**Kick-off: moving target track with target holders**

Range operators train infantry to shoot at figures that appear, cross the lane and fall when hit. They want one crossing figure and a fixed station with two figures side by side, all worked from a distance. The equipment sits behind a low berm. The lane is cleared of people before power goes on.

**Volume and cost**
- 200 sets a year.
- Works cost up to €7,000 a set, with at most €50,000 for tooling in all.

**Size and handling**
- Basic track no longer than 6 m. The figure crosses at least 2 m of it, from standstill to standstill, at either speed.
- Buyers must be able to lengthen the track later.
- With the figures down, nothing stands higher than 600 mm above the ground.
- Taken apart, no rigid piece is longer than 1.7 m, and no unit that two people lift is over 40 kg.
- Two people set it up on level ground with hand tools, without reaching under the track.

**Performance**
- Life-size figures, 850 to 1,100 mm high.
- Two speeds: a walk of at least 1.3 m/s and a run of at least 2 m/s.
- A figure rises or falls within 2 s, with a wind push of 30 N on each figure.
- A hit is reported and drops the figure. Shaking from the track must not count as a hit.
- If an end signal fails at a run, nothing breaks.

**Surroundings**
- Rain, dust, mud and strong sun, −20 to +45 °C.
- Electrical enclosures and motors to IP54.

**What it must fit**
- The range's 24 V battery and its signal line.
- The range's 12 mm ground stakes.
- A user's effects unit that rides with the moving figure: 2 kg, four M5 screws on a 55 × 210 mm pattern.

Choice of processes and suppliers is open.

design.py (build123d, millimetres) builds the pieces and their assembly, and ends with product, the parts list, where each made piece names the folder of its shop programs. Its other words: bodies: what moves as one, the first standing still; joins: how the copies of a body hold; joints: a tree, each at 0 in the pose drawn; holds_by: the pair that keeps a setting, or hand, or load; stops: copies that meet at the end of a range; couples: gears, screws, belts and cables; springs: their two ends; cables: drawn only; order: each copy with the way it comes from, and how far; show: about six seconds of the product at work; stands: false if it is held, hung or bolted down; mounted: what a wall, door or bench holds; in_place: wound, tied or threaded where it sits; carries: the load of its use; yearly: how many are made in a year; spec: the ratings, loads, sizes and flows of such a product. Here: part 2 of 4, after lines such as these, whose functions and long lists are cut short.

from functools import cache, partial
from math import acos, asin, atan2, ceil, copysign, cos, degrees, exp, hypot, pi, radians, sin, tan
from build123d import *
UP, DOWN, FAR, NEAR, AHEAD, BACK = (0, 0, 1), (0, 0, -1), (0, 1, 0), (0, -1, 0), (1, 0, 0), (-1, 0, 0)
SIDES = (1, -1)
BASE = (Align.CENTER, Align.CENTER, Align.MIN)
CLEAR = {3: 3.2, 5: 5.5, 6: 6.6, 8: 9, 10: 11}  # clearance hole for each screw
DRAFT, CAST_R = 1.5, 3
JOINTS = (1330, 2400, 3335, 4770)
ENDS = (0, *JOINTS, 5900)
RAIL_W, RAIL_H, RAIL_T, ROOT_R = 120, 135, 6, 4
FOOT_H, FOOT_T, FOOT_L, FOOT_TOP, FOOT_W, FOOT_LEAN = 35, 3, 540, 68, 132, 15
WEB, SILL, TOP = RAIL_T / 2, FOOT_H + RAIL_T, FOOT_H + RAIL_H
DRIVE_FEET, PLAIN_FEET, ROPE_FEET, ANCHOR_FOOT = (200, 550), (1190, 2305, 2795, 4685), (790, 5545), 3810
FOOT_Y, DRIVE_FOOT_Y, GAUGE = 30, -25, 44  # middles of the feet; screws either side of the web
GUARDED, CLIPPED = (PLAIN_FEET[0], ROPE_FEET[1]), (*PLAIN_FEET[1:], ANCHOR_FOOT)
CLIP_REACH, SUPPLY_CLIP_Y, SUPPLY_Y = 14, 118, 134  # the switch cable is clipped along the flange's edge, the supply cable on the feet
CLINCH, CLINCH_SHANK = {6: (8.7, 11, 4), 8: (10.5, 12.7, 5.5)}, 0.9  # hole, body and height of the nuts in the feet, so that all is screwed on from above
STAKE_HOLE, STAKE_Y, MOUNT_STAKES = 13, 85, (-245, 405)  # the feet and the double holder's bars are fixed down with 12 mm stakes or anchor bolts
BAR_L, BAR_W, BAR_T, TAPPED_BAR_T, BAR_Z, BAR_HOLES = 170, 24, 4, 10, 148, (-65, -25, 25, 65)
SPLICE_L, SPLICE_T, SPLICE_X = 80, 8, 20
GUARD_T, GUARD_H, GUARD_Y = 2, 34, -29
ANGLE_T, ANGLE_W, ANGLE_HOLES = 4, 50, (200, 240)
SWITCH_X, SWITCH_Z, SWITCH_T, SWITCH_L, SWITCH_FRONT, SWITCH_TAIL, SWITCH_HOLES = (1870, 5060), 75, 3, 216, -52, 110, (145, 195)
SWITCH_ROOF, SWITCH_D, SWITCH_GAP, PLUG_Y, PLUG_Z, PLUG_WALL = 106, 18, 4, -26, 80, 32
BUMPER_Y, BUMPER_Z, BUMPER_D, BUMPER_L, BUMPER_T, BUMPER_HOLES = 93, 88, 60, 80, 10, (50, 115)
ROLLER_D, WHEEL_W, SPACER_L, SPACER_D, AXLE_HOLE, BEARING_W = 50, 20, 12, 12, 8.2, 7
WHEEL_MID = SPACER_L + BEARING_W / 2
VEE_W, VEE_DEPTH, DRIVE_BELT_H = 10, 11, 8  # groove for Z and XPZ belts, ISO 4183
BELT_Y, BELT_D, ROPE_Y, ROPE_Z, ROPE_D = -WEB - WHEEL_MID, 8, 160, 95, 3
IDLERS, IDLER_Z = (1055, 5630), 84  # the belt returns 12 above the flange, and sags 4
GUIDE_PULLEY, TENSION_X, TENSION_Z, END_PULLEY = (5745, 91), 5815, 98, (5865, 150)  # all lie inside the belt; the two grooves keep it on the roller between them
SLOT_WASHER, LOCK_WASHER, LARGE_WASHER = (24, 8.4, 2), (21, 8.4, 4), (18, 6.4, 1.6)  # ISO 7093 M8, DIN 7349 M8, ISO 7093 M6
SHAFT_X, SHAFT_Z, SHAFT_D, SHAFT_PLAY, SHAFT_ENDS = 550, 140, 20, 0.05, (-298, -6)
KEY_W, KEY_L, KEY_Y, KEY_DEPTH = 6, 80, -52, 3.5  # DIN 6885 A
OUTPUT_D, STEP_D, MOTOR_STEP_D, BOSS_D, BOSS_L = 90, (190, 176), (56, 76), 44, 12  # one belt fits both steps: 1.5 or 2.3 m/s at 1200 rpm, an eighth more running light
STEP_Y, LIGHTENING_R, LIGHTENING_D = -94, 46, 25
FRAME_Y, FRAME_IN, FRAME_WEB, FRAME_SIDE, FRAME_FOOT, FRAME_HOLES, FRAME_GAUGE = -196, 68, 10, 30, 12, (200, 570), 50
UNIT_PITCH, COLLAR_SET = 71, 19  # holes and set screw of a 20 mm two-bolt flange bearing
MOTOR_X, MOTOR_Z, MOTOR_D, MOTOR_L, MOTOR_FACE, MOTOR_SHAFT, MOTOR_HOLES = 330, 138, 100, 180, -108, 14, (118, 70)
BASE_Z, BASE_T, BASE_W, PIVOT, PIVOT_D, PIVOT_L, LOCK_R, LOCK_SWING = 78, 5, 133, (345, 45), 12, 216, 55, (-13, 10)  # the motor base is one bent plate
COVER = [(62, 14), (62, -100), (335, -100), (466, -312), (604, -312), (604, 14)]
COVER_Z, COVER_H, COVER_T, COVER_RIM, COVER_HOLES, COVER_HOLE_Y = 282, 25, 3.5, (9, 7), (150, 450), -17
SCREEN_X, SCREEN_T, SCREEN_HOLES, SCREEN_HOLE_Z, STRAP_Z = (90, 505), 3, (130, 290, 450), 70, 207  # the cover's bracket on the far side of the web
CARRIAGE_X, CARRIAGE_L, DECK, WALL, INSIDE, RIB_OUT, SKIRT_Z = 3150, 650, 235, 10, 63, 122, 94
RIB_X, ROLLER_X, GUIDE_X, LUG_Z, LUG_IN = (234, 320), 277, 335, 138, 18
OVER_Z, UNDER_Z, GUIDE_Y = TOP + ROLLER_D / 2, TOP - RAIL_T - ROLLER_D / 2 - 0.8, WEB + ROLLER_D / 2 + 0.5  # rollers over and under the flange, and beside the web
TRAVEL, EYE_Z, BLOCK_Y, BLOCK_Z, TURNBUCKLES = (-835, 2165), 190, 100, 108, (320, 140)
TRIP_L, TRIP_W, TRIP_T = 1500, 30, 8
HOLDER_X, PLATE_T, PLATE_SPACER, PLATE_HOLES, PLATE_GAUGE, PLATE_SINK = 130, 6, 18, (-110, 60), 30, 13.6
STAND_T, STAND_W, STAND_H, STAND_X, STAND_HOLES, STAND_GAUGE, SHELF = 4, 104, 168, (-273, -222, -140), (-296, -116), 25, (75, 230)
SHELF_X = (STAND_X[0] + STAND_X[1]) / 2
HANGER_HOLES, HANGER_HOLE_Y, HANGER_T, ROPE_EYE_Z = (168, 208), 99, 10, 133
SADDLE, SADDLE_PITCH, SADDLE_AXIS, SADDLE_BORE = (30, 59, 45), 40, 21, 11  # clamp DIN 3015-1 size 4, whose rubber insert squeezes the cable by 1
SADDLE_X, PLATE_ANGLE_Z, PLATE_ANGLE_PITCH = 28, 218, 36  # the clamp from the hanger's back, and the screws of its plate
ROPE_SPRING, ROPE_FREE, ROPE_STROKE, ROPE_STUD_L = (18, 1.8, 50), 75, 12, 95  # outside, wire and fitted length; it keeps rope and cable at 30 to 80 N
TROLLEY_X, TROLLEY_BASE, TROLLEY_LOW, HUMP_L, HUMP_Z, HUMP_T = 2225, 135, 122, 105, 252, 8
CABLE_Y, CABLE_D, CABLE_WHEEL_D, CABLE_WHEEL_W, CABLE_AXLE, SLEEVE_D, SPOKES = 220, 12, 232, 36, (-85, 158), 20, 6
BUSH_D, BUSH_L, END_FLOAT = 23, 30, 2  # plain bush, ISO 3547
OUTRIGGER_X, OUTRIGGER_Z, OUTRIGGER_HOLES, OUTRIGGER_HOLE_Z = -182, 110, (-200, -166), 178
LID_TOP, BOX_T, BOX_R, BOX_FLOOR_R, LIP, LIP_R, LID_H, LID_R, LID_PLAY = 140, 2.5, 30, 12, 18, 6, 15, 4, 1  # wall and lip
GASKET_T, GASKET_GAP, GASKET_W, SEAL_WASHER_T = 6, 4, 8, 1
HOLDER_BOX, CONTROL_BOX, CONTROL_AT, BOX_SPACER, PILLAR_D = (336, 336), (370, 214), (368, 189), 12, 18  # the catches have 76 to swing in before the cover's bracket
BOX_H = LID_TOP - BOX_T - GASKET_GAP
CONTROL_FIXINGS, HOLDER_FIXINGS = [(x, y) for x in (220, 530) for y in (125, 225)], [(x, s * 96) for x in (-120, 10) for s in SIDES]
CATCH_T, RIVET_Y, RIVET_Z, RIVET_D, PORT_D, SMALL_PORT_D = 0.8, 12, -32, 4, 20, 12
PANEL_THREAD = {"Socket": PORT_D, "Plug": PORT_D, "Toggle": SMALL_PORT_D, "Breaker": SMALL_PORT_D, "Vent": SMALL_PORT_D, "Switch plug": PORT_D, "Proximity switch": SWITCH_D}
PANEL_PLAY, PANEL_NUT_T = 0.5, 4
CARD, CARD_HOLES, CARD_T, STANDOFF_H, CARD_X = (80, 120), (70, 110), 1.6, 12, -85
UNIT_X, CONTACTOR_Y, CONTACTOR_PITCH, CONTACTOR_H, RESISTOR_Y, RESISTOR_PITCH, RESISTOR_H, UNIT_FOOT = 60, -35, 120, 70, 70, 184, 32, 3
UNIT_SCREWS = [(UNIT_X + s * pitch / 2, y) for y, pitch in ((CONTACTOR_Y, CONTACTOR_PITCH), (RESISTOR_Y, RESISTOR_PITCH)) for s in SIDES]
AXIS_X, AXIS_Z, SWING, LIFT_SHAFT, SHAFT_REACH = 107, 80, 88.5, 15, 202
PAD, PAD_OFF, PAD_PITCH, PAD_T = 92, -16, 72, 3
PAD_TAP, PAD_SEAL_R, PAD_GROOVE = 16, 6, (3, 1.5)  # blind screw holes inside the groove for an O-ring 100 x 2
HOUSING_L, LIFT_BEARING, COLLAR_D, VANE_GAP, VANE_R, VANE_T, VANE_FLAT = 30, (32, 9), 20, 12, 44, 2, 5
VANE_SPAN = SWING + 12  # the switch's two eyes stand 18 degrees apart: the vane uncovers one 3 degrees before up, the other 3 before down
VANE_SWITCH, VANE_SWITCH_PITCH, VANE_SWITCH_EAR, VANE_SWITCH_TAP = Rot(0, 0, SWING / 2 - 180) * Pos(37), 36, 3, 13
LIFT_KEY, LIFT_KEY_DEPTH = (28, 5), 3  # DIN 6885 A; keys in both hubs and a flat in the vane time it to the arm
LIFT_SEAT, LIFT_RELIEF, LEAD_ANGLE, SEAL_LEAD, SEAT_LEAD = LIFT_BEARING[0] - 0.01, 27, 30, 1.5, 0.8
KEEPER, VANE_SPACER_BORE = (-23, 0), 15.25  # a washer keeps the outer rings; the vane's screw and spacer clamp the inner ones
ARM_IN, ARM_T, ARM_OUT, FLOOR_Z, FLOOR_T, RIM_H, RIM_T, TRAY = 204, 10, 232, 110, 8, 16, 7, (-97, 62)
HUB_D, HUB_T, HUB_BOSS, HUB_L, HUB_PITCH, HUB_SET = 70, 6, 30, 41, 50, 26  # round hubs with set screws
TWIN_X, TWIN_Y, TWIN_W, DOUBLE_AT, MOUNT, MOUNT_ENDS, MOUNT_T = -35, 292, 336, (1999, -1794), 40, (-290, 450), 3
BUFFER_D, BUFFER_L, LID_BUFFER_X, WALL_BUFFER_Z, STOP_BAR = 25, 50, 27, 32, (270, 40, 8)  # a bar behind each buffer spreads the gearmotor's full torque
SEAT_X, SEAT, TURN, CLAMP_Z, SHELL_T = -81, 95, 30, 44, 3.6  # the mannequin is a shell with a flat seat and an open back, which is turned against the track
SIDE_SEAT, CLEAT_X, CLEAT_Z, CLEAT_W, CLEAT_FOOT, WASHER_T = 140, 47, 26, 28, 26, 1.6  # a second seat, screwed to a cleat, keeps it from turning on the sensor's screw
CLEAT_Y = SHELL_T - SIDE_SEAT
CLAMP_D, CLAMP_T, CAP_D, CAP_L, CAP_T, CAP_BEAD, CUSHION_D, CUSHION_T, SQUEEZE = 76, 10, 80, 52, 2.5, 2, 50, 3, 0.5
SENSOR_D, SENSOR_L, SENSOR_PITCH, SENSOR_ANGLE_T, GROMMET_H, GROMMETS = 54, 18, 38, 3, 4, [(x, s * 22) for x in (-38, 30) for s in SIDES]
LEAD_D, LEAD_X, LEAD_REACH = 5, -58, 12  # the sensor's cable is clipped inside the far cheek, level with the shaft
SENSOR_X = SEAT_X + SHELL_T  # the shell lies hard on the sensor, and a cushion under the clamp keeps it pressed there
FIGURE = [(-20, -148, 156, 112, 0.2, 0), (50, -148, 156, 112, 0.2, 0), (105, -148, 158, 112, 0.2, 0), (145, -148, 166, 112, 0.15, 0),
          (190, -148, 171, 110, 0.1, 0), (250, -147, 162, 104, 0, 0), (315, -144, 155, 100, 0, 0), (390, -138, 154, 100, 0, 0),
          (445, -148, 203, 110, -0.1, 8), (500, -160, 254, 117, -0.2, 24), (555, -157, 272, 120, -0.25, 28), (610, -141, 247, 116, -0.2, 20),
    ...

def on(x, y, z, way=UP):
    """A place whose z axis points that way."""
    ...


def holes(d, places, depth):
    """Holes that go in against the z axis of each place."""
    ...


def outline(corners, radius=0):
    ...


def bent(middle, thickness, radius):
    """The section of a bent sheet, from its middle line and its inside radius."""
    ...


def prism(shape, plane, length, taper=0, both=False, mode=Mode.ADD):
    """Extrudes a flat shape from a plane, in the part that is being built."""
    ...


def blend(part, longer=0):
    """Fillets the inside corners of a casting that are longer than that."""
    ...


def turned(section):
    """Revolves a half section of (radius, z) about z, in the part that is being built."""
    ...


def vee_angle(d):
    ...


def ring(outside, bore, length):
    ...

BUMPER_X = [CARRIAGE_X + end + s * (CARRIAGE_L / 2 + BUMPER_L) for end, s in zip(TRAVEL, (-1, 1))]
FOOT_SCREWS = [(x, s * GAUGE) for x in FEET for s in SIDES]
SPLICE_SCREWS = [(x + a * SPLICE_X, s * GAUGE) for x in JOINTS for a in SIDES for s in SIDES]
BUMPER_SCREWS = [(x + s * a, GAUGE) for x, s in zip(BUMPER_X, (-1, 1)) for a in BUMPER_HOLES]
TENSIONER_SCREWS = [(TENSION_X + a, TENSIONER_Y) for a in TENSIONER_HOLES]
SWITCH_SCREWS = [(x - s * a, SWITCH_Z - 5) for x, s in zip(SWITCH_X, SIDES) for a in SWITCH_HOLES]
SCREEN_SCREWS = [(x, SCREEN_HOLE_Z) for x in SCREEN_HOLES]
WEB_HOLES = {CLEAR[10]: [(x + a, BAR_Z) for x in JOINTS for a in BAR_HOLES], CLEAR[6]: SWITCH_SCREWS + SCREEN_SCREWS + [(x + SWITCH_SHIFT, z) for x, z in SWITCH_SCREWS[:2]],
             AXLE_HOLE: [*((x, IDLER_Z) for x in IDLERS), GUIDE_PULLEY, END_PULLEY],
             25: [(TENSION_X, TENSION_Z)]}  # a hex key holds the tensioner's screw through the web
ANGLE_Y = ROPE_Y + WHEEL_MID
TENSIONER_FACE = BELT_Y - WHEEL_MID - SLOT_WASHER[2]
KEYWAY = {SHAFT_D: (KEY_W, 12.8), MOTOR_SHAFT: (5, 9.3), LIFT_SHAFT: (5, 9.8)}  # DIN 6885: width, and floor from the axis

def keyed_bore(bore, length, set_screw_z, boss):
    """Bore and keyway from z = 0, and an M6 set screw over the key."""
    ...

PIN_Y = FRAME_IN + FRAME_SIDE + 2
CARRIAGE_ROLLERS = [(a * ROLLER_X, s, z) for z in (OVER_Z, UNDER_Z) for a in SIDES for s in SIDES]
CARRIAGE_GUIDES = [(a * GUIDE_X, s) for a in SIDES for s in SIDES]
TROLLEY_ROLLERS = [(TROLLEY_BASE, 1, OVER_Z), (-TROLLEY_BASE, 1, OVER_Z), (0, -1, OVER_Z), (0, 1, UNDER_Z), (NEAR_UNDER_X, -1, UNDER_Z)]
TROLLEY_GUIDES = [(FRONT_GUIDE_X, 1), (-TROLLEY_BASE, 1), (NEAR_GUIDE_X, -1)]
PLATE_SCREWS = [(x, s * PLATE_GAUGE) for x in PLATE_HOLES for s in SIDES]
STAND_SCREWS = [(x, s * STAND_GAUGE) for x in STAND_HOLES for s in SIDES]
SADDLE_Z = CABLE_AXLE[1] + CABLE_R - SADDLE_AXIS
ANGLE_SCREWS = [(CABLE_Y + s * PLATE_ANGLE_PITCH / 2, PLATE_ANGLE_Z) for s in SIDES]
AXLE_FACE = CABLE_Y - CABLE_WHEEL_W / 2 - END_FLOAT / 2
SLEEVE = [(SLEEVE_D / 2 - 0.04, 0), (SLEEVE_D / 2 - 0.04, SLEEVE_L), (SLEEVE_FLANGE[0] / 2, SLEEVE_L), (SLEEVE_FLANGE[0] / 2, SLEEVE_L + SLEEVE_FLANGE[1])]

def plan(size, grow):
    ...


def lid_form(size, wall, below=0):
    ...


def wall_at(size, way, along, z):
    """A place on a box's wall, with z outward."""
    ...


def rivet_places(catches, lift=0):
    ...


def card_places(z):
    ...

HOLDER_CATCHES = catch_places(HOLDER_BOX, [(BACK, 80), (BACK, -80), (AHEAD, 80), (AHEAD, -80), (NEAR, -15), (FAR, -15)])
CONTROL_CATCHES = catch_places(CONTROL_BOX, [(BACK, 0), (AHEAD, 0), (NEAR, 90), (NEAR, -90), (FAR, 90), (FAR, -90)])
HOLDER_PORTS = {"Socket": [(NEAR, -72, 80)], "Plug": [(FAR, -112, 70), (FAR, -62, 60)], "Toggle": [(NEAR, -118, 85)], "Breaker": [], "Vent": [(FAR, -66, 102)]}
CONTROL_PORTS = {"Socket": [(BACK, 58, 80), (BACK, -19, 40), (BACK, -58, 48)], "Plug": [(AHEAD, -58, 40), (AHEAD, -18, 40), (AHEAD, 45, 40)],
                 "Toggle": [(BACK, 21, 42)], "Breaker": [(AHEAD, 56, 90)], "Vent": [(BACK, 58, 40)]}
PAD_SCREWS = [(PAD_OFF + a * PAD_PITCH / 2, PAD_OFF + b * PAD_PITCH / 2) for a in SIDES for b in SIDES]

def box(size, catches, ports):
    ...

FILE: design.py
def make_control_housing():
    with BuildPart() as part:
        add(box(CONTROL_BOX, CONTROL_CATCHES, CONTROL_PORTS))
        holes(CLEAR[6], [on(x - CONTROL_AT[0], y - CONTROL_AT[1], BOX_T) for x, y in CONTROL_FIXINGS], BOX_T)
        holes(CLEAR[6], [on(x, y, BOX_T) for x, y in UNIT_SCREWS], BOX_T)
    return part.part


def lid(size):
    with BuildPart() as part:
        add(lid_form(size, 0))
        add(lid_form(size, BOX_T), mode=Mode.SUBTRACT)
    return part.part

def make_holder_lid():
    with BuildPart() as part:
        add(lid(HOLDER_BOX))
        holes(CLEAR[6], [on(LID_BUFFER_X, 0, LID_TOP)], BOX_T)
    return part.part


def make_control_lid():
    return lid(CONTROL_BOX)


def gasket(size):
    with BuildPart() as part:
        prism(plan(size, LIP_R + GASKET_W) - plan(size, LIP_R), Plane.XY, GASKET_T)
    return part.part


def make_holder_gasket():
    return gasket(HOLDER_BOX)


def make_control_gasket():
    return gasket(CONTROL_BOX)


def make_stop_bar():
    with BuildPart() as part:
        with BuildSketch():
            RectangleRounded(*STOP_BAR[:2], 5)
        extrude(amount=STOP_BAR[2])
        Hole(3)
    return part.part


def make_card():
    with BuildPart() as part:
        Box(*CARD, CARD_T, align=BASE)
        with GridLocations(*CARD_HOLES, 2, 2):
            Hole(CLEAR[3] / 2)
    return part.part


# ---- Lift: wall plate, bearing housing, shaft and vane have z along the shaft
def pad(thickness):
    with BuildPart() as part:
        with BuildSketch():
            with Locations((PAD_OFF, PAD_OFF)):
                RectangleRounded(PAD, PAD, 6)
        extrude(amount=thickness)
    return part.part


def seal_track(grow=0):
    with BuildSketch() as sketch:
        with Locations((PAD_OFF, PAD_OFF)):
            RectangleRounded(*[PAD_PITCH + 2 * (PAD_SEAL_R + grow)] * 2, PAD_SEAL_R + grow)
    return sketch.sketch


def sealed_pad(thickness):
    wide, deep = PAD_GROOVE
    with BuildPart() as part:
        add(pad(thickness))
        prism(seal_track(wide / 2) - seal_track(-wide / 2), Plane.XY, deep, mode=Mode.SUBTRACT)
        holes(6, [on(x, y, 0, DOWN) for x, y in PAD_SCREWS], PAD_TAP)
    return part.part


def make_wall_plate():
    with BuildPart() as part:
        add(pad(PAD_T))
        Hole(COLLAR_D / 2 + 1)
        holes(CLEAR[6], [on(x, y, PAD_T) for x, y in PAD_SCREWS], PAD_T)
    return part.part


VANE_SWITCH_SCREWS = [tuple((VANE_SWITCH * Pos(0, s * VANE_SWITCH_PITCH / 2)).position)[:2] for s in SIDES]


def make_bearing_housing():
    with BuildPart() as part:
        add(sealed_pad(HOUSING_L))
        Hole(COLLAR_D / 2)
        holes(LIFT_SEAT, [on(0, 0, HOUSING_L)], 2 * LIFT_BEARING[1])  # two 6002 bearings
        holes(LIFT_RELIEF, [on(0, 0, HOUSING_L)], 2 * LIFT_BEARING[1] + 1)
        for mouth, d, deep in ((on(0, 0, 0), COLLAR_D, SEAL_LEAD), (on(0, 0, HOUSING_L, DOWN), LIFT_SEAT, SEAT_LEAD)):  # lead-ins for the O-ring and the bearings
            with Locations(mouth):
                Cone(d / 2 + deep * tan(radians(LEAD_ANGLE)), d / 2, deep, align=BASE, mode=Mode.SUBTRACT)
        holes(5, [on(x, y, HOUSING_L) for x, y in VANE_SWITCH_SCREWS], VANE_SWITCH_TAP)
        holes(6, [on(*KEEPER, HOUSING_L)], PAD_TAP)
    return part.part


WALL_IN = HOLDER_BOX[1] / 2 - BOX_T
COLLAR_L, SEAL_Z, SEAL_GROOVE = HOUSING_L - 2 * LIFT_BEARING[1], 5, (16.7, 2.7)  # groove for an O-ring 16 x 2
VANE_Z = HOUSING_L + VANE_GAP
IDLE_ENDS, IDLE_R, IDLE_TAP = (WALL_IN - SHAFT_REACH, VANE_Z + VANE_T - 0.3), (LIFT_SHAFT / 2 - 0.02, COLLAR_D / 2 - 0.05, LIFT_SHAFT / 2 + 0.003), 16  # radii at hub, collar and bearings
LIFT_KEY_Z, FLAT_Z = IDLE_ENDS[0] + 2 + LIFT_KEY[0] / 2, VANE_Z - 1


def make_idle_shaft():
    (start, end), (hub, collar, seat), (groove, wide) = IDLE_ENDS, IDLE_R, SEAL_GROOVE
    with BuildPart() as part:
        turned([(0, start), (hub, start), (hub, 0), (collar, 0), (collar, SEAL_Z - wide / 2), (groove / 2, SEAL_Z - wide / 2),
                (groove / 2, SEAL_Z + wide / 2), (collar, SEAL_Z + wide / 2), (collar, COLLAR_L), (seat, COLLAR_L), (seat, end), (0, end)])
        with BuildSketch(Plane.YZ.offset(LIFT_SHAFT / 2 - LIFT_KEY_DEPTH)):
            with Locations((0, LIFT_KEY_Z)):
                SlotOverall(*LIFT_KEY, rotation=90)
        extrude(amount=LIFT_KEY[1], mode=Mode.SUBTRACT)
        with Locations((VANE_FLAT, 0, FLAT_Z)):
            Box(LIFT_SHAFT, LIFT_SHAFT, 5, align=(Align.MIN, Align.CENTER, Align.MIN), mode=Mode.SUBTRACT)
        holes(6, [on(0, 0, end)], IDLE_TAP)
    return part.part


def make_vane():
    play = 0.1
    with BuildPart() as part:
        with BuildSketch():
            Circle(VANE_R)
            add(outline([(0, 0), *(Vector(-2 * VANE_R, 0).rotate(Axis.Z, s * VANE_SPAN / 2) for s in SIDES)]), mode=Mode.INTERSECT)
            Circle(13)
        extrude(amount=VANE_T)
        with BuildSketch():
            Circle((LIFT_SHAFT + play) / 2)
            split(bisect_by=Plane.YZ.offset(VANE_FLAT + play / 2), keep=Keep.BOTTOM)
        extrude(amount=VANE_T, mode=Mode.SUBTRACT)
    return part.part


def make_vane_spacer():
    return ring(COLLAR_D, VANE_SPACER_BORE, VANE_GAP)


def make_hub():
    with BuildPart() as part:
        boss = HUB_BOSS / 2
        turned([(0, 0), (HUB_D / 2, 0), (HUB_D / 2, HUB_T), (boss, HUB_T), (boss, HUB_T + HUB_L), (0, HUB_T + HUB_L)])
        keyed_bore(LIFT_SHAFT, HUB_T + HUB_L, HUB_T + HUB_SET, HUB_BOSS)
        holes(CLEAR[8], [on(s * HUB_PITCH / 2, 0, HUB_T) for s in SIDES], HUB_T)
    return part.part


CHEEK = [(-72, FLOOR_Z), (-72, -5), (-35, -44), (52, -44), (52, FLOOR_Z)]


def arm(floor, trays, windows):
    """From the shaft's axis: a floor with a rim before each mannequin, on two ribbed cheeks."""
    level, top, middle = Plane.XY.offset(FLOOR_Z), FLOOR_Z + FLOOR_T, trays[0][0]
    with BuildPart() as part:
        prism(outline(CHEEK), Plane.XZ.offset(ARM_IN), ARM_T)
        for x in (CHEEK[0][0], CHEEK[-1][0] - 8):
            prism(outline([(x, FLOOR_Z), (x, 0), (x + 8, 0), (x + 8, FLOOR_Z)]), Plane.XZ.offset(ARM_IN), ARM_OUT - ARM_IN - 6)
        mirror(about=Plane.XZ)
        prism(floor, level, FLOOR_T, taper=DRAFT)
        for x, y, half in trays:
            front, back, side = x + TRAY[0] + 4, x + TRAY[1] - 12, half - 4
            rim = [(front, CAP_D / 2 + 8), (front, side), (back, side), (back, side - RIM_T), (front + RIM_T, side - RIM_T), (front + RIM_T, CAP_D / 2 + 8)]
            for s in SIDES:
                prism(outline([(a, y + s * b) for a, b in rim], 2.5), level.offset(FLOOR_T), RIM_H, taper=DRAFT)
        blend(part, 90)
        for s in SIDES:
            for low, high in windows:
                window = [(middle - 45, s * low), (middle + 35, s * low), (middle + 35, s * high), (middle - 45, s * high)]
                prism(outline(window, 14), level.offset(FLOOR_T), -FLOOR_T, taper=DRAFT, mode=Mode.SUBTRACT)
            for d, z in ((HUB_BOSS + 2, 0), (8, HUB_PITCH / 2), (8, -HUB_PITCH / 2)):
                holes(d, [on(0, s * (ARM_IN + ARM_T), z, (0, s, 0))], ARM_T)
        holes(6, [on(x + a, y + b, top) for x, y, _ in trays for a, b in (*GROMMETS, (CLEAT_X, CLEAT_Y + CLEAT_FOOT))], FLOOR_T)
        holes(6, [on(LEAD_X + LEAD_REACH, ARM_IN, 0, NEAR)], ARM_T)
    return part.part


def make_single_arm():
    return arm(outline([(TRAY[0], -ARM_OUT), (TRAY[1], -ARM_OUT), (TRAY[1], ARM_OUT), (TRAY[0], ARM_OUT)], 3), [(0, 0, ARM_OUT)], [(50, 114)])

def make_double_arm():
    front, back, inner, outer = TRAY[0] + TWIN_X, TRAY[1] + TWIN_X, TWIN_Y - TWIN_W / 2, TWIN_Y + TWIN_W / 2
    half = [(TRAY[0], inner - 20), (front, inner), (front, outer), (back, outer), (back, ARM_OUT + 40), (TRAY[1], ARM_OUT)]
    return arm(outline(half + [(x, -y) for x, y in reversed(half)], 3), [(TWIN_X, s * TWIN_Y, TWIN_W / 2) for s in SIDES], [(150, 199), (342, 406)])


def make_mount_bar():
    with BuildPart() as part:
        with BuildSketch(Plane.YZ.offset(MOUNT_ENDS[0])):
            RectangleRounded(MOUNT, MOUNT, 4)
            RectangleRounded(MOUNT - 2 * MOUNT_T, MOUNT - 2 * MOUNT_T, 1, mode=Mode.SUBTRACT)
        extrude(amount=MOUNT_ENDS[1] - MOUNT_ENDS[0])
        for x, _ in HOLDER_FIXINGS[::2]:
            holes(CLEAR[8], [on(x, 0, MOUNT / 2)], MOUNT_T)
            holes(22, [on(x, 0, -MOUNT / 2, DOWN)], MOUNT_T)  # for the nut and its socket
        holes(STAKE_HOLE, [on(x, 0, MOUNT / 2) for x in MOUNT_STAKES], MOUNT)
    return part.part


# ---- Mannequin and hit sensor
ON_TRAY = Pos(SEAT_X + SEAT) * Rot(0, 0, TURN - 90)
SEATS = [(Vector(way).rotate(Axis.Z, 90 - TURN), reach) for way, reach in ((BACK, SEAT), (NEAR, SIDE_SEAT))]

def figure_row(z, left, right, depth, lean, crease):
    points = []
    for k in range(17):
        turn = 0.07 + (pi - 0.14) * k / 16
        across, rise = -cos(turn), sin(turn) ** 0.8
        x = (left + right) / 2 + (right - left) / 2 * (across + lean * rise ** 2)
        out = (depth + 30) * rise - 30 - crease * exp(-((abs(across) - 0.56) / 0.15) ** 2)
        point = Vector(x, -out, z)
        for way, reach in SEATS if z < 2.5 * CLAMP_Z else ():
            point -= way * max(point.dot(way) - reach, 0)
        points.append(point)
    return points


def figure_net(wall):
    """The control points of the mannequin's face, that wall inside it."""
    def heading(points, k):
        near = points[max(k - 1, 0):k + 2]
        return sum(((b - a).normalized() for a, b in zip(near, near[1:])), Vector())
    rows = [figure_row(*row) for row in FIGURE]
    return [[p - wall * heading(row, k).cross(heading([r[k] for r in rows], i)).normalized() for k, p in enumerate(row)] for i, row in enumerate(rows)]


def between(outer, inner):
    """The solid between the smooth faces of two nets."""
    def spans(points):
        ends = [points[0], *((a + b) / 2 for a, b in zip(points[1:-2], points[2:-1])), points[-1]]
        return list(zip(ends, points[1:-1], ends[1:]))
    rims = [(net[0], net[-1], [r[0] for r in net], [r[-1] for r in net]) for net in (outer, inner)]
    nets = [outer, inner, *([a, [(p + q) / 2 for p, q in zip(a, b)], b] for a, b in zip(*rims))]
    return Solid(Shell([Face.make_bezier_surface([list(r) for r in block]) for net in nets for strip in zip(*map(spans, net)) for block in zip(*map(spans, zip(*strip)))]))


def make_mannequin():
    with BuildPart() as part:
        add(between(figure_net(0), figure_net(SHELL_T)))
        with Locations((0, 0, 0.2)):  # the trimmed edge settles on the arm's floor within the play of its two screws
            Box(700, 200, 1100, align=(Align.CENTER, Align.MAX, Align.MIN), mode=Mode.INTERSECT)
        for size, place in ((10, on(SEAT_X - 2, 0, CLAMP_Z, BACK)), (8, on(CLEAT_X, -SIDE_SEAT - 2, CLEAT_Z, NEAR))):
            holes(CLEAR[size], [ON_TRAY.inverse() * place], SHELL_T + 4)
    return part.part


def make_cleat():
    t = ANGLE_T
    with BuildPart() as part:
        prism(bent([(t / 2, CLEAT_Z + 14), (t / 2, t / 2), (CLEAT_FOOT + 12, t / 2)], t, 5), Plane.YZ, CLEAT_W / 2, both=True)
        holes(CLEAR[8], [on(0, 0, CLEAT_Z, NEAR)], t)
        holes(CLEAR[6], [on(0, CLEAT_FOOT, t)], t)
    return part.part


def make_sensor_angle():
    t, x = SENSOR_ANGLE_T, SENSOR_X + SENSOR_L
    with BuildPart() as part:
        prism(bent([(x + t / 2, CLAMP_Z + 16), (x + t / 2, GROMMET_H + t / 2), (GROMMETS[-1][0] + 15, GROMMET_H + t / 2)], t, t), Plane.XZ, 37, both=True)
        holes(11, [on(a, b, GROMMET_H + t) for a, b in GROMMETS], t)
        holes(CLEAR[5], [on(x, s * SENSOR_PITCH / 2, CLAMP_Z, BACK) for s in SIDES], t)
    return part.part


def make_cushion():
    return ring(CUSHION_D, CLEAR[10], CUSHION_T)


def make_clamp_disc():
    return ring(CLAMP_D, CLEAR[10], CLAMP_T)


def make_sensor_cover():
    r, grip, lean = CAP_D / 2, CLAMP_D / 2 - 0.5, CAP_L * tan(radians(1))
    with BuildPart() as part:
        turned([(r, -CAP_BEAD), (r - lean, CAP_L), (0, CAP_L), (0, CAP_L - CAP_T), (grip - lean, CAP_L - CAP_T), (grip, 0),
                (grip - 0.6, -0.4), (grip + 0.5, -CAP_BEAD)])  # a bead springs in behind the clamp disc
        fillet(part.edges().group_by(Axis.Z)[-1], 3)
    return part.part


# ---- Bought parts
HEX = {5: (8, 3.5, 5), 6: (10, 4, 7), 8: (13, 5.3, 9.2), 10: (16, 6.4, 11.4), 12: (18, 7.5, 14.4)}  # across flats, head, lock nut


def stack(*layers, start=0):
    """Round layers of (diameter, length) along z; a diameter in a list is a hexagon's flats."""
    with BuildPart() as part:
        for d, length in layers:
            with BuildSketch(Plane.XY.offset(start)):
                RegularPolygon(d[0] / 2, 6, major_radius=False) if isinstance(d, list) else Circle(d / 2)
            extrude(amount=length)
            start += length
    return part.part


@cache
def bolt(d, length):
    return stack((d, length), ([HEX[d][0]], HEX[d][1]), start=-length)


@cache
def nut(d):
    return stack(([HEX[d][0]], HEX[d][2] - 2), (HEX[d][0] - 1, 2)) - Cylinder(d / 2, 40)


def clinch_nut(d):
    shank, body, height = CLINCH[d]
    return stack((shank, CLINCH_SHANK), (body, height), start=-CLINCH_SHANK) - Cylinder(d / 2, 40)


def panel_nut(kind):
    d = PANEL_THREAD[kind]
    return stack(([24 if d > SMALL_PORT_D else 17], PANEL_NUT_T)) - Cylinder(d / 2, 40)


def socket_screw(d, length, head, height, key):
    return stack((d, length), (head, height), start=-length) - stack(([key], height / 2), start=height / 2)


def countersunk_screw(length):
    with BuildPart() as part:
        turned([(0, 0), (6.7, 0), (3, -3.7), (3, -length), (0, -length)])
    return part.part


def flange_bearing():
    with BuildPart() as part:
        with BuildSketch():
            with BuildLine():
                CenterArc((0, 0), 27.5, 0, 360)
                for s in SIDES:
                    CenterArc((s * UNIT_PITCH / 2, 0), 9.5, 0, 360)
            make_hull()
        extrude(amount=10)
        Cylinder(24, 15, align=BASE)
        Hole(15)
        holes(CLEAR[8], [on(s * UNIT_PITCH / 2, 0, 10) for s in SIDES], 10)
    return part.part


def keyed_shaft(d, length, key_end):
    """A unit's output shaft with its key, from z = 0; it reaches 20 into the unit."""
    width, floor = KEYWAY[d]
    return stack((d - 0.04, length + 20), start=-20) + Pos(floor - 0.3 - width / 2, 0, length - key_end / 2 - 2) * Box(width, width - 0.04, key_end)


def drive_motor():
    """From the middle of its face, with z along the shaft and x up."""
    drop = MOTOR_Z - BASE_Z
    with BuildPart() as part:
        add(stack((MOTOR_D + 3, 24), (MOTOR_D, MOTOR_L - 32), (MOTOR_D + 3, 8), start=-MOTOR_L))
        with Locations((-drop, 0, FRAME_Y + (2 * FRAME_IN - BASE_W) / 2 - MOTOR_FACE)):
            Box(8, MOTOR_HOLES[0] + 24, MOTOR_HOLES[1] + 26, align=(Align.MIN, Align.CENTER, Align.CENTER))
            with Locations((0, 0, 15), (0, 0, -15)):
                Box(30, 84, 6, align=(Align.MIN, Align.CENTER, Align.CENTER))
            holes(CLEAR[8], [on(8, a * MOTOR_HOLES[0] / 2, b * MOTOR_HOLES[1] / 2, AHEAD) for a in SIDES for b in SIDES], 8)
        holes(MOTOR_SHAFT, [on(0, 0, 0)], 20.1)
    return part.part


def v_belt():
    """Round the motor pulley at the origin and the stepped pulley on +x."""
    span, r, big = hypot(SHAFT_X - MOTOR_X, SHAFT_Z - MOTOR_Z), MOTOR_STEP_D[0] / 2, STEP_D[0] / 2
    way, depth = Vector(1, 0).rotate(Axis.Z, acos((r - big) / span) * 180 / pi), DRIVE_BELT_H
    a, b, narrow = way * r, way * big + (span, 0), VEE_W / 2 - depth * tan(radians(vee_angle(STEP_D[0]) / 2))
    with BuildPart() as part:
        with BuildLine() as path:
            ThreePointArc((-r, 0), (a + (-r, 0)).normalized() * r, a)
            Line(a, b)
            TangentArc(b, (span + big, 0), tangent=b - a)
        sweep(Plane.XZ * outline([(-r, VEE_W / 2), (-r, -VEE_W / 2), (depth - r, -narrow), (depth - r, narrow)]), path.line)
        mirror(about=Plane.XZ)
    return part.part


def rubber_catch():
    y, top = FRAME_Y - FRAME_IN - FRAME_WEB, COVER_Z + COVER_T
    out = COVER[3][1] - COVER_RIM[0]
    with BuildPart() as part:
        prism(outline([(y, STRAP_Z - 10), (y - 6, STRAP_Z - 10), (y - 6, STRAP_Z + 14), (out - 6, top - 40), (out - 6, top + 6), (out + 30, top + 6), (out + 30, top),
                       (out, top), (out, top - 36), (y, STRAP_Z + 19)]), Plane.YZ, 8, both=True)
        with Locations(on(0, out + 2, top + 10, AHEAD)):
            Cylinder(6, 46)
        holes(CLEAR[6], [on(0, y, STRAP_Z, FAR)], 6)
    return part.part


def draw_catch():
    """On a wall at x = 0, with z from the box's lip; the claw is sprung onto the lid."""
    t = CATCH_T
    out, top = LIP + LID_PLAY + 0.5 + BOX_T + t / 2, LID_TOP - BOX_H + t / 2 - 0.3
    with BuildPart() as part:
        with Locations((t / 2, 0, RIVET_Z)):
            Box(t, 2 * RIVET_Y + 10, 16)
        prism(bent([(15, -21), (out, -16), (out, top), (out - 11, top)], t, 1), Plane.XZ, 6, both=True)
        prism(bent([(17, -19), (9, -52), (7, -62), (14, -70)], t, 3), Plane.XZ, 7, both=True)
        for y in (7 - t, -7):
            prism(outline([(t, -19), (t, -52), (9, -52), (17, -19)]), Plane.XZ.offset(y), t)
        holes(RIVET_D + 0.1, rivet_places([Location()], t), t)
    return part.part


def rivet(grip):
    with BuildPart() as part:
        turned([(0, 2.4), (2.2, 1.8), (3.5, 0), (RIVET_D / 2, 0), (RIVET_D / 2, -grip), (3.5, -grip), (2.2, -grip - 1.8), (0, -grip - 2.4)])
    return part.part


def eyebolt():
    with BuildPart() as part:
        add(stack((10, 25), (20, 3), start=-25))
        prism(outline([(-10, 2), (10, 2), (10, 28), (-10, 28)], 8), Plane.XZ, 4, both=True)
        holes(6.2, [on(0, 4, 18, FAR)], 8)
    return part.part


def turnbuckle(length):
    """Jaw and jaw, with the belt's shackle; its pin is at the origin, along y."""
    with BuildPart() as part:
        rod = (length - 75) / 8
        add(stack((17, 36), (7, rod), (12, 2.5 * rod), ([14], rod), (12, 2.5 * rod), (7, rod), (17, 32), (11, 16), start=-9))
        Box(30, 8, 26, mode=Mode.SUBTRACT)
        with Locations((0, 12, 0), (0, -12, 0)):
            Box(30, 10, 26, mode=Mode.SUBTRACT)
        holes(6.2, [on(0, 7, 0, FAR)], 14)
    return part.part


def cable_clip(d, reach):
    """A P-clip round a cable that runs along x at y = reach."""
    with BuildPart() as part:
        with Locations((0, reach / 2, 0)):
            Box(14, abs(reach) + 14, 2, align=BASE)
        with Locations(on(0, reach, d / 2 + 2, AHEAD)):
            Cylinder(d / 2 + 2, 14)
            Cylinder(d / 2, 14, mode=Mode.SUBTRACT)
        holes(CLEAR[6], [on(0, 0, 2)], 2)
    return part.part


def saddle_clamp():
    with BuildPart() as part:
        Box(*SADDLE, align=BASE)
        fillet(part.edges().filter_by(Axis.Z), 8)
        holes(SADDLE_BORE, [on(SADDLE[0] / 2, 0, SADDLE_AXIS, AHEAD)], SADDLE[0])
        holes(CLEAR[6], [on(0, s * SADDLE_PITCH / 2, SADDLE[2]) for s in SIDES], SADDLE[2])
    return part.part


def rope_eye():
    with BuildPart() as part:
        with BuildSketch():
            with Locations((8, 0)):
                SlotCenterToCenter(16, 14)
        extrude(amount=2)
        with Locations(on(14, 0, 4.5, AHEAD)):
            Cylinder(4, 30, align=BASE)
        Hole(CLEAR[6] / 2, 2)
    return part.part


def pad_seal():
    """An O-ring as it lies in its groove."""
    with BuildPart() as part:
        path = Pos(0, 0, PAD_GROOVE[1] / 2) * seal_track().wire()
        sweep(Plane(path @ 0, z_dir=path % 0) * Face(Wire.make_circle(1)), path)
    return part.part


def toggle():
    body = stack((SMALL_PORT_D, 16), (30, 2), (10, 8), (4, 12), start=-16)
    return body + [Pos(0, s * 12, 2) * Box(16, 3, 22, align=BASE) for s in SIDES]


def contactor():
    with BuildPart() as part:
        Box(70, CONTACTOR_PITCH + 20, UNIT_FOOT, align=BASE)
        with GridLocations(0, 48, 1, 2):
            Cylinder(25, CONTACTOR_H, align=BASE)
        holes(CLEAR[6], [on(0, s * CONTACTOR_PITCH / 2, UNIT_FOOT) for s in SIDES], UNIT_FOOT)
    return part.part


def resistor():
    with BuildPart() as part:
        Box(20, RESISTOR_PITCH + 16, UNIT_FOOT, align=BASE)
        with GridLocations(0, 162, 1, 2):
            Box(20, 3, RESISTOR_H, align=BASE)
        with Locations(on(0, 0, RESISTOR_H - 11, FAR)):
            Cylinder(9.5, 162)
        holes(CLEAR[6], [on(0, s * RESISTOR_PITCH / 2, UNIT_FOOT) for s in SIDES], UNIT_FOOT)
    return part.part


def gearmotor():
    with BuildPart() as part:
        add(sealed_pad(70))
        with Locations((PAD_OFF, PAD_OFF, 70)):
            Cylinder(36, 126, align=BASE)
        holes(LIFT_SHAFT, [on(0, 0, 0, DOWN)], 20.1)
    return part.part


def vane_switch():
    with BuildPart() as part:
        Box(14, VANE_SWITCH_PITCH + 12, VANE_SWITCH_EAR, align=BASE)
        Box(14, 22, VANE_GAP - 2, align=BASE)
        with GridLocations(0, VANE_SWITCH_PITCH, 1, 2):
            Hole(CLEAR[5] / 2)
    return part.part


def hit_sensor():
    with BuildPart() as part:
        add(ring(SENSOR_D, 10, SENSOR_L))
        holes(5, [on(0, s * SENSOR_PITCH / 2, 0, DOWN) for s in SIDES], 12)
    return part.part


def end_plug():
    with BuildPart() as part:
        with BuildSketch():
            RectangleRounded(MOUNT - 2 * MOUNT_T + 0.06, MOUNT - 2 * MOUNT_T + 0.06, 2)
        extrude(amount=-25)
        Box(MOUNT, MOUNT, 30, align=BASE)
        chamfer(part.edges().group_by(Axis.Z)[-1], 7)
    return part.part


# ---- Where the copies stand
def facing(x, y, z, way, x_way=UP):
    return Plane((x, y, z), x_dir=x_way, z_dir=way).location


def behind(places, grip):
    """The places of the nuts of those screws."""
    return [place * on(0, 0, -grip, DOWN) for place in places]


def each(hosts, places):
    return [host * place for host in hosts for place in places]


def running_gear(body, host, rollers, guides):
    return [*(("Roller", body, host * on(x, s * INSIDE, z, (0, -s, 0)), WALL) for x, s, z in rollers),
            *(("Roller", body, host * on(x, s * GUIDE_Y, LUG_Z, DOWN), WALL) for x, s in guides)]


carriage, trolley, control = Pos(CARRIAGE_X), Pos(TROLLEY_X), Pos(*CONTROL_AT, FOOT_H + BOX_SPACER)
plate = carriage * Pos(HOLDER_X, 0, DECK + PLATE_SPACER)
holders = [plate * Pos(0, 0, PLATE_T), Pos(*DOUBLE_AT, MOUNT)]
boxes, on_lip = [*holders, control], Pos(0, 0, BOX_H)  # the lid squeezes the gasket by a third
arms = each(holders, [Pos(AXIS_X, 0, AXIS_Z)])
trays = [arms[0] * Pos(0, 0, FLOOR_Z + FLOOR_T), *(arms[1] * Pos(TWIN_X, s * TWIN_Y, FLOOR_Z + FLOOR_T) for s in SIDES)]
idle_sides, drive_sides = each(arms, [facing(0, -WALL_IN, 0, FAR)]), each(arms, [facing(0, WALL_IN, 0, NEAR, AHEAD)])
hubs = each(arms, [facing(0, s * (ARM_IN + ARM_T + HUB_T), 0, (0, -s, 0)) for s in SIDES])
clamps = each(trays, [on(SEAT_X - CUSHION_T + SQUEEZE, 0, CLAMP_Z, BACK)])
eyes = [carriage * facing(s * CARRIAGE_L / 2, BELT_Y, EYE_Z, (s, 0, 0)) for s in (-1, 1)]
units = [facing(SHAFT_X, FRAME_Y + s * (FRAME_IN + FRAME_WEB), SHAFT_Z, (0, s, 0)) for s in SIDES]
pulleys = [facing(MOTOR_X, STEP_Y - BOSS_L, MOTOR_Z, FAR), facing(SHAFT_X, STEP_Y + 2 * WHEEL_W + BOSS_L, SHAFT_Z, NEAR),
           facing(SHAFT_X, BELT_Y - WHEEL_W / 2 - BOSS_L, SHAFT_Z, FAR)]
base_y = FRAME_Y + (2 * FRAME_IN - BASE_W) / 2
hanger_x = CARRIAGE_X - CARRIAGE_L / 2 - HANGER_T
saddles = [Pos(ANCHOR_FOOT, CABLE_Y, FOOT_H), Pos(hanger_x + SADDLE_X, CABLE_Y, SADDLE_Z)]
CLINCHED = [*FOOT_SCREWS, *CONTROL_FIXINGS, *((x, SUPPLY_CLIP_Y) for x in PLAIN_FEET), *((x, y) for x in (*ROPE_FEET, ANCHOR_FOOT) for y in ANGLE_HOLES)]
catches = each(holders, HOLDER_CATCHES) + each([control], CONTROL_CATCHES)

AXLES = [*running_gear("carriage", carriage, CARRIAGE_ROLLERS, CARRIAGE_GUIDES), *running_gear("trolley", trolley, TROLLEY_ROLLERS, TROLLEY_GUIDES),
         ("Rope pulley", "trolley", trolley * on(OUTRIGGER_X, ROPE_Y - WHEEL_MID, OUTRIGGER_Z, FAR), ANGLE_T),
         *(("Rope pulley", "track", on(x, ANGLE_Y, ROPE_Z, NEAR), ANGLE_T) for x in ROPE_FEET),
         ("Roller", "tension axle", on(TENSION_X, TENSIONER_FACE + SLOT_WASHER[2], TENSION_Z, FAR), ANGLE_T + 2 * SLOT_WASHER[2]),
         *(("Roller", "track", on(x, -WEB, IDLER_Z, NEAR), RAIL_T) for x in IDLERS),
         *(("Belt pulley", "track", on(x, -WEB, z, NEAR), RAIL_T) for x, z in (GUIDE_PULLEY, END_PULLEY))]
AT = {
    **{name: [Pos(x, 0, FOOT_H)] for name, x in zip(("Drive rail", "Switch rail", "Anchor rail", "Plain rail", "Return rail"), ENDS)},
    "Foot": [Pos(x) for x in PLAIN_FEET], "Bracket foot": [Pos(x) for x in (*ROPE_FEET, ANCHOR_FOOT)], "Motor foot": [Pos(DRIVE_FEET[0])], "Shaft foot": [Pos(DRIVE_FEET[1])],
    "Foot screw": [on(x, y, SILL + GUARD_T * (y < 0 and x in GUARDED + CLIPPED)) for x, y in FOOT_SCREWS],
    "Foot nut": [on(x, y, FOOT_H - FOOT_T, DOWN) for x, y in CLINCHED],
    "Belt guard": [Pos(x, 0, SILL) for x in GUARDED], "Cable clip": [Pos(x, -GAUGE, SILL) for x in CLIPPED],
    **{name: [Pos(x, SUPPLY_CLIP_Y, FOOT_H + z) for x in PLAIN_FEET[:3]] for name, z in (("Supply clip", 0), ("Clip screw", 2))},
    "Joint bar": [facing(x, -WEB, BAR_Z, NEAR, AHEAD) for x in JOINTS], "Tapped bar": [facing(x, WEB, BAR_Z, FAR, AHEAD) for x in JOINTS],
    "Joint screw": [on(x, -WEB - BAR_T, z, NEAR) for x, z in WEB_HOLES[CLEAR[10]]],
    "Splice plate": [Pos(x, 0, FOOT_H - SPLICE_T) for x in JOINTS], "Splice screw": [on(x, y, SILL) for x, y in SPLICE_SCREWS],
    "Rope angle": [Pos(x, 0, FOOT_H) for x in ROPE_FEET], "Anchor clamp": saddles[:1], "Hanger clamp": saddles[1:],
    "Saddle screw": each(saddles, [Pos(0, s * SADDLE_PITCH / 2, SADDLE[2]) for s in SIDES]), "Tensioner": [Pos(TENSION_X, 0, SILL)],
    "Slot washer": [on(TENSION_X, TENSIONER_FACE - y, TENSION_Z, way) for y, way in ((0, FAR), (ANGLE_T, NEAR))],
    "Drive bumper bracket": [Pos(BUMPER_X[0], 0, SILL)], "Bumper bracket": [Pos(BUMPER_X[1], 0, SILL)],
    "Bumper": [on(x, BUMPER_Y, BUMPER_Z, way) for x, way in zip(BUMPER_X, (AHEAD, BACK))],
    "Bumper screw": [on(x, y, SILL + BUMPER_T) for x, y in BUMPER_SCREWS], "Rope eye": [Pos(ROPE_FEET[0], ANGLE_HOLES[0], FOOT_H + ANGLE_T)],
    "Bracket screw": [*(on(x, y, FOOT_H + ANGLE_T + 2 * ((x, y) == (ROPE_FEET[0], ANGLE_HOLES[0]))) for x in ROPE_FEET for y in ANGLE_HOLES),
                      *(on(x, y, SILL + ANGLE_T) for x, y in TENSIONER_SCREWS)],
    "Bracket nut": [on(x, y, FOOT_H, DOWN) for x, y in TENSIONER_SCREWS],
    "Left switch bracket": [Pos(SWITCH_X[0])], "Right switch bracket": [Pos(SWITCH_X[1])], "Proximity switch": [on(x, SWITCH_FRONT, SWITCH_Z, NEAR) for x in SWITCH_X],
    "Switch plug": [on(x + s * SWITCH_L / 2, PLUG_Y, PLUG_Z, (s, 0, 0)) for x, s in zip(SWITCH_X, SIDES)],
    "Web screw": [*(on(x, -WEB - SWITCH_T, z, NEAR) for x, z in SWITCH_SCREWS), *(on(x, -WEB, z, NEAR) for x, z in SCREEN_SCREWS)],
    **{kind: [place for k, _, place, _ in AXLES if k == kind] for kind in ("Roller", "Rope pulley", "Belt pulley")},
    "Axle spacer": [axle[2] for axle in AXLES], "Axle nut": [place * on(0, 0, -wall, DOWN) for _, _, place, wall in AXLES],
    **{name: [axle[2] * Pos(0, 0, z) for axle in AXLES] for name, z in (("Inner ring", SPACER_L), ("Outer ring", SPACER_L), ("Axle screw", SPACER_L + BEARING_W))},
    # drive
    "Drive frame": [Pos(0, FRAME_Y)], "Frame screw": [on(x, FRAME_Y + s * FRAME_GAUGE, FOOT_H + FRAME_FOOT) for x in FRAME_HOLES for s in SIDES],
    "Flange bearing": units, "Bearing collar": units, "Collar screw": each(units, [on((SHAFT_D - SHAFT_PLAY) / 2 + 5, 0, COLLAR_SET, AHEAD)]),
    "Bearing screw": each(units, [on(s * UNIT_PITCH / 2, 0, 10) for s in SIDES]),
    "Countershaft": [facing(SHAFT_X, SHAFT_ENDS[0], SHAFT_Z, FAR)], "Key": [facing(SHAFT_X, KEY_Y, SHAFT_Z + SHAFT_D / 2 - KEY_DEPTH, UP, FAR)],
    "Motor pulley": pulleys[:1], "Stepped pulley": pulleys[1:2], "Output pulley": pulleys[2:],
    "Pulley set screw": [place * on(KEYWAY[d][1] - 0.3 + 10, 0, BOSS_L / 2, AHEAD) for place, d in zip(pulleys, (MOTOR_SHAFT, SHAFT_D, SHAFT_D))],
    "Motor base": [Pos(0, base_y)], "Pivot shaft": [facing(PIVOT[0], FRAME_Y, PIVOT[1], FAR)], "Spring pin": [on(PIVOT[0], FRAME_Y + s * PIN_Y, PIVOT[1]) for s in SIDES],
    **{name: [on(PIVOT[0] - LOCK_R, FRAME_Y + FRAME_IN + FRAME_WEB + y, PIVOT[1], FAR)] for name, y in (("Lock washer", 0), ("Lock screw", LOCK_WASHER[2]))},
    **dict.fromkeys(("Motor", "Motor shaft"), [facing(MOTOR_X, MOTOR_FACE, MOTOR_Z, FAR)]),
    "Motor screw": [on(MOTOR_X + a * MOTOR_HOLES[0] / 2, base_y + b * MOTOR_HOLES[1] / 2, BASE_Z + 8) for a in SIDES for b in SIDES],
    "Drive belt": [facing(MOTOR_X, STEP_Y + WHEEL_W / 2, MOTOR_Z, NEAR, (SHAFT_X - MOTOR_X, 0, SHAFT_Z - MOTOR_Z))],
    "Cover bracket": [Pos()], "Drive cover": [Pos(0, 0, COVER_Z - COVER_H)],
    **{name: [on(x, COVER_HOLE_Y, COVER_Z + COVER_T + z) for x in COVER_HOLES] for name, z in (("Cover washer", 0), ("Cover screw", WASHER_T))},
    "Cover catch": [Pos(SHAFT_X)], "Catch screw": [on(SHAFT_X, FRAME_Y - FRAME_IN - FRAME_WEB - 6, STRAP_Z, NEAR)],
    # carriage and trolley
    "Carriage body": [carriage], "Switch bar": [carriage * facing(0, -BLOCK_Y, SWITCH_Z, NEAR, AHEAD)],
    "Bar screw": [carriage * on(s * ROLLER_X, -BLOCK_Y - TRIP_T, BLOCK_Z, NEAR) for s in SIDES],
    "Holder plate": [plate], "Plate spacer": [plate * on(x, y, -PLATE_SPACER) for x, y in PLATE_SCREWS], "Plate screw": [plate * on(x, y, PLATE_T - 0.1) for x, y in PLATE_SCREWS],
    **dict.fromkeys(("Stand post", "Stand strut"), [carriage * Pos(0, 0, DECK)]), "Shelf": [carriage * Pos(SHELF_X, 0, DECK + STAND_H)],
    "Stand screw": [carriage * on(x, y, DECK + STAND_T) for x, y in STAND_SCREWS],
    "Hanger": [facing(hanger_x, 0, 0, AHEAD, FAR)],
    "Hanger screw": [on(hanger_x, HANGER_HOLE_Y, z, BACK) for z in HANGER_HOLES],
    "Clamp plate": [Pos(hanger_x)], "Angle screw": [on(hanger_x - ANGLE_T, y, z, BACK) for y, z in ANGLE_SCREWS],
    "Rope stud": [on(hanger_x + HANGER_T + ROPE_STROKE, ROPE_Y, ROPE_EYE_Z, AHEAD)],
    **{name: [on(hanger_x - x, ROPE_Y, ROPE_EYE_Z, BACK) for x in xs] for name, xs in
       (("Rope spring", [0]), ("Rope washer", [ROPE_SPRING[2]]), ("Rope nut", [ROPE_STROKE, ROPE_SPRING[2] + WASHER_T]))},
    "Eyebolt": eyes, "Eye nut": behind(eyes, WALL), "Long turnbuckle": [eyes[0] * Pos(0, 0, 18)], "Short turnbuckle": [eyes[1] * Pos(0, 0, 18)],
    "Jaw screw": [on(eye.position.X + s * 18, BELT_Y - 7, EYE_Z, NEAR) for eye, s in zip(eyes, (-1, 1))],
    "Trolley chassis": [trolley], "Trolley bracket": [trolley],
    "Trolley screw": [trolley * on(x, INSIDE + WALL + ANGLE_T, OUTRIGGER_HOLE_Z, FAR) for x in OUTRIGGER_HOLES],
    **{name: [trolley * on(CABLE_AXLE[0], y, CABLE_AXLE[1], FAR)] for name, y in
       (("Cable wheel", CABLE_Y), ("Wheel bush", CABLE_Y - BUSH_L / 2), ("Wheel sleeve", AXLE_FACE), ("Wheel screw", AXLE_FACE + SLEEVE[-1][1]))},
    # boxes
    "Holder housing": holders, "Holder lid": holders, "Holder gasket": each(holders, [on_lip]),
    "Control housing": [control], "Control lid": [control], "Control gasket": [control * on_lip],
    "Catch": catches, "Rivet": rivet_places(catches, CATCH_T),
    **{kind: each(holders, [wall_at(HOLDER_BOX, *s) for s in HOLDER_PORTS[kind]]) + each([control], [wall_at(CONTROL_BOX, *s) for s in CONTROL_PORTS[kind]]) for kind in HOLDER_PORTS},
    "Standoff": each(boxes, card_places(0)), "Card": each(boxes, [Pos(CARD_X, 0, STANDOFF_H)]), "Card screw": each(boxes, card_places(STANDOFF_H + CARD_T)),
    **{name: [control * Pos(UNIT_X, y, BOX_T) * Rot(0, 0, 90)] for name, y in (("Contactor", CONTACTOR_Y), ("Resistor", RESISTOR_Y))},
    "Unit washer": [control * on(x, y, 0, DOWN) for x, y in UNIT_SCREWS],
    "Box spacer": [on(x, y, FOOT_H) for x, y in CONTROL_FIXINGS], "Box washer": [on(x, y, FOOT_H + BOX_SPACER + BOX_T) for x, y in CONTROL_FIXINGS],
    "Holder washer": each(holders, [on(x, y, BOX_T) for x, y in HOLDER_FIXINGS]),
    "Mount bar": [Pos(DOUBLE_AT[0], DOUBLE_AT[1] + y, MOUNT / 2) for _, y in HOLDER_FIXINGS[:2]],
    # lifts
    "Gearmotor": drive_sides, "Gearmotor shaft": each(arms, [facing(0, WALL_IN, 0, FAR)]), "Bearing housing": idle_sides, "Idle shaft": idle_sides,
    "Shaft seal": each(idle_sides, [Pos(0, 0, SEAL_Z)]), "Pad seal": [side for pair in zip(drive_sides, idle_sides) for side in pair],
    **dict.fromkeys(("Lift inner ring", "Lift outer ring"), each(idle_sides, [Pos(0, 0, COLLAR_L + k * LIFT_BEARING[1]) for k in (0, 1)])),
    **{name: each(idle_sides, [Pos(0, 0, z)]) for name, z in
       (("Vane spacer", HOUSING_L), ("Vane", VANE_Z), ("Vane washer", VANE_Z + VANE_T), ("Vane screw", VANE_Z + VANE_T + WASHER_T))},
    "Lift key": each(idle_sides, [facing(LIFT_SHAFT / 2 - LIFT_KEY_DEPTH, 0, LIFT_KEY_Z, AHEAD)]),
    "Vane switch": each(idle_sides, [VANE_SWITCH * Pos(0, 0, HOUSING_L)]),
    "Switch screw": each(idle_sides, [Pos(x, y, HOUSING_L + VANE_SWITCH_EAR) for x, y in VANE_SWITCH_SCREWS]),
    **{name: each(idle_sides, [Pos(*KEEPER, HOUSING_L + z)]) for name, z in (("Keeper washer", 0), ("Keeper screw", WASHER_T))},
    "Hub": hubs, "Hub screw": each(hubs, [on(s * HUB_PITCH / 2, 0, 0, DOWN) for s in SIDES]),
    "Hub set screw": each(hubs, [on(KEYWAY[LIFT_SHAFT][1] - 0.3 + 8, 0, HUB_T + HUB_SET, AHEAD)]),
    "Single arm": arms[:1], "Double arm": arms[1:],
    **{name: each(arms, [facing(LEAD_X + LEAD_REACH, ARM_IN - y, 0, NEAR)]) for name, y in (("Arm clip", 0), ("Arm screw", 2))},

    "Buffer": each(holders, [facing(LID_BUFFER_X, 0, LID_TOP, UP, FAR), facing(HOLDER_BOX[0] / 2, 0, WALL_BUFFER_Z, AHEAD, FAR)]),
    "Sensor angle": trays, "Grommet": each(trays, [Pos(x, y) for x, y in GROMMETS]),
    **{name: each(trays, [Pos(x, y, 2 * GROMMET_H + SENSOR_ANGLE_T + z) for x, y in GROMMETS]) for name, z in (("Grommet washer", 0), ("Grommet screw", WASHER_T))},
    "Hit sensor": each(trays, [facing(SENSOR_X + SENSOR_L, 0, CLAMP_Z, BACK)]),
    "Sensor screw": each(trays, [on(SENSOR_X + SENSOR_L + SENSOR_ANGLE_T, s * SENSOR_PITCH / 2, CLAMP_Z, AHEAD) for s in SIDES]),
    "Mannequin": each(trays, [ON_TRAY]), "Cleat": each(trays, [Pos(CLEAT_X, CLEAT_Y)]), "Cleat screw": each(trays, [Pos(CLEAT_X, CLEAT_Y + CLEAT_FOOT, ANGLE_T)]),
    **{name: each(trays, [on(CLEAT_X, -SIDE_SEAT - y, CLEAT_Z, NEAR)]) for name, y in (("Side washer", 0), ("Side screw", WASHER_T))},
    "Outer cushion": each(clamps, [Pos(0, 0, -CUSHION_T)]),
    "Clamp disc": clamps, "Sensor cover": clamps, "Clamp screw": each(clamps, [Pos(0, 0, CLAMP_T)]),
}
AT["End plug"] = each(AT["Mount bar"], [facing(x, 0, 0, (copysign(1, x), 0, 0)) for x in MOUNT_ENDS])
AT["Wall plate"] = each(AT["Pad seal"], [Pos(0, 0, -BOX_T - PAD_T)])
AT["Wall screw"] = each(AT["Wall plate"], [on(x, y, 0, DOWN) for x, y in PAD_SCREWS])
AT["Stop bar"], AT["Stud nut"] = each(AT["Buffer"], [Pos(0, 0, -BOX_T - STOP_BAR[2])]), behind(AT["Bumper"], BUMPER_T)
AT["Saddle nut"] = behind(AT["Saddle screw"][2:], SADDLE[2] + ANGLE_T)
AT["Holder nut"] = behind(AT["Holder washer"][:4], BOX_T + PLATE_T) + behind(AT["Holder washer"][4:], BOX_T + MOUNT_T)
for name in ("Holder", "Box", "Unit"):
    AT[f"{name} screw"] = each(AT[f"{name} washer"], [Pos(0, 0, SEAL_WASHER_T)])
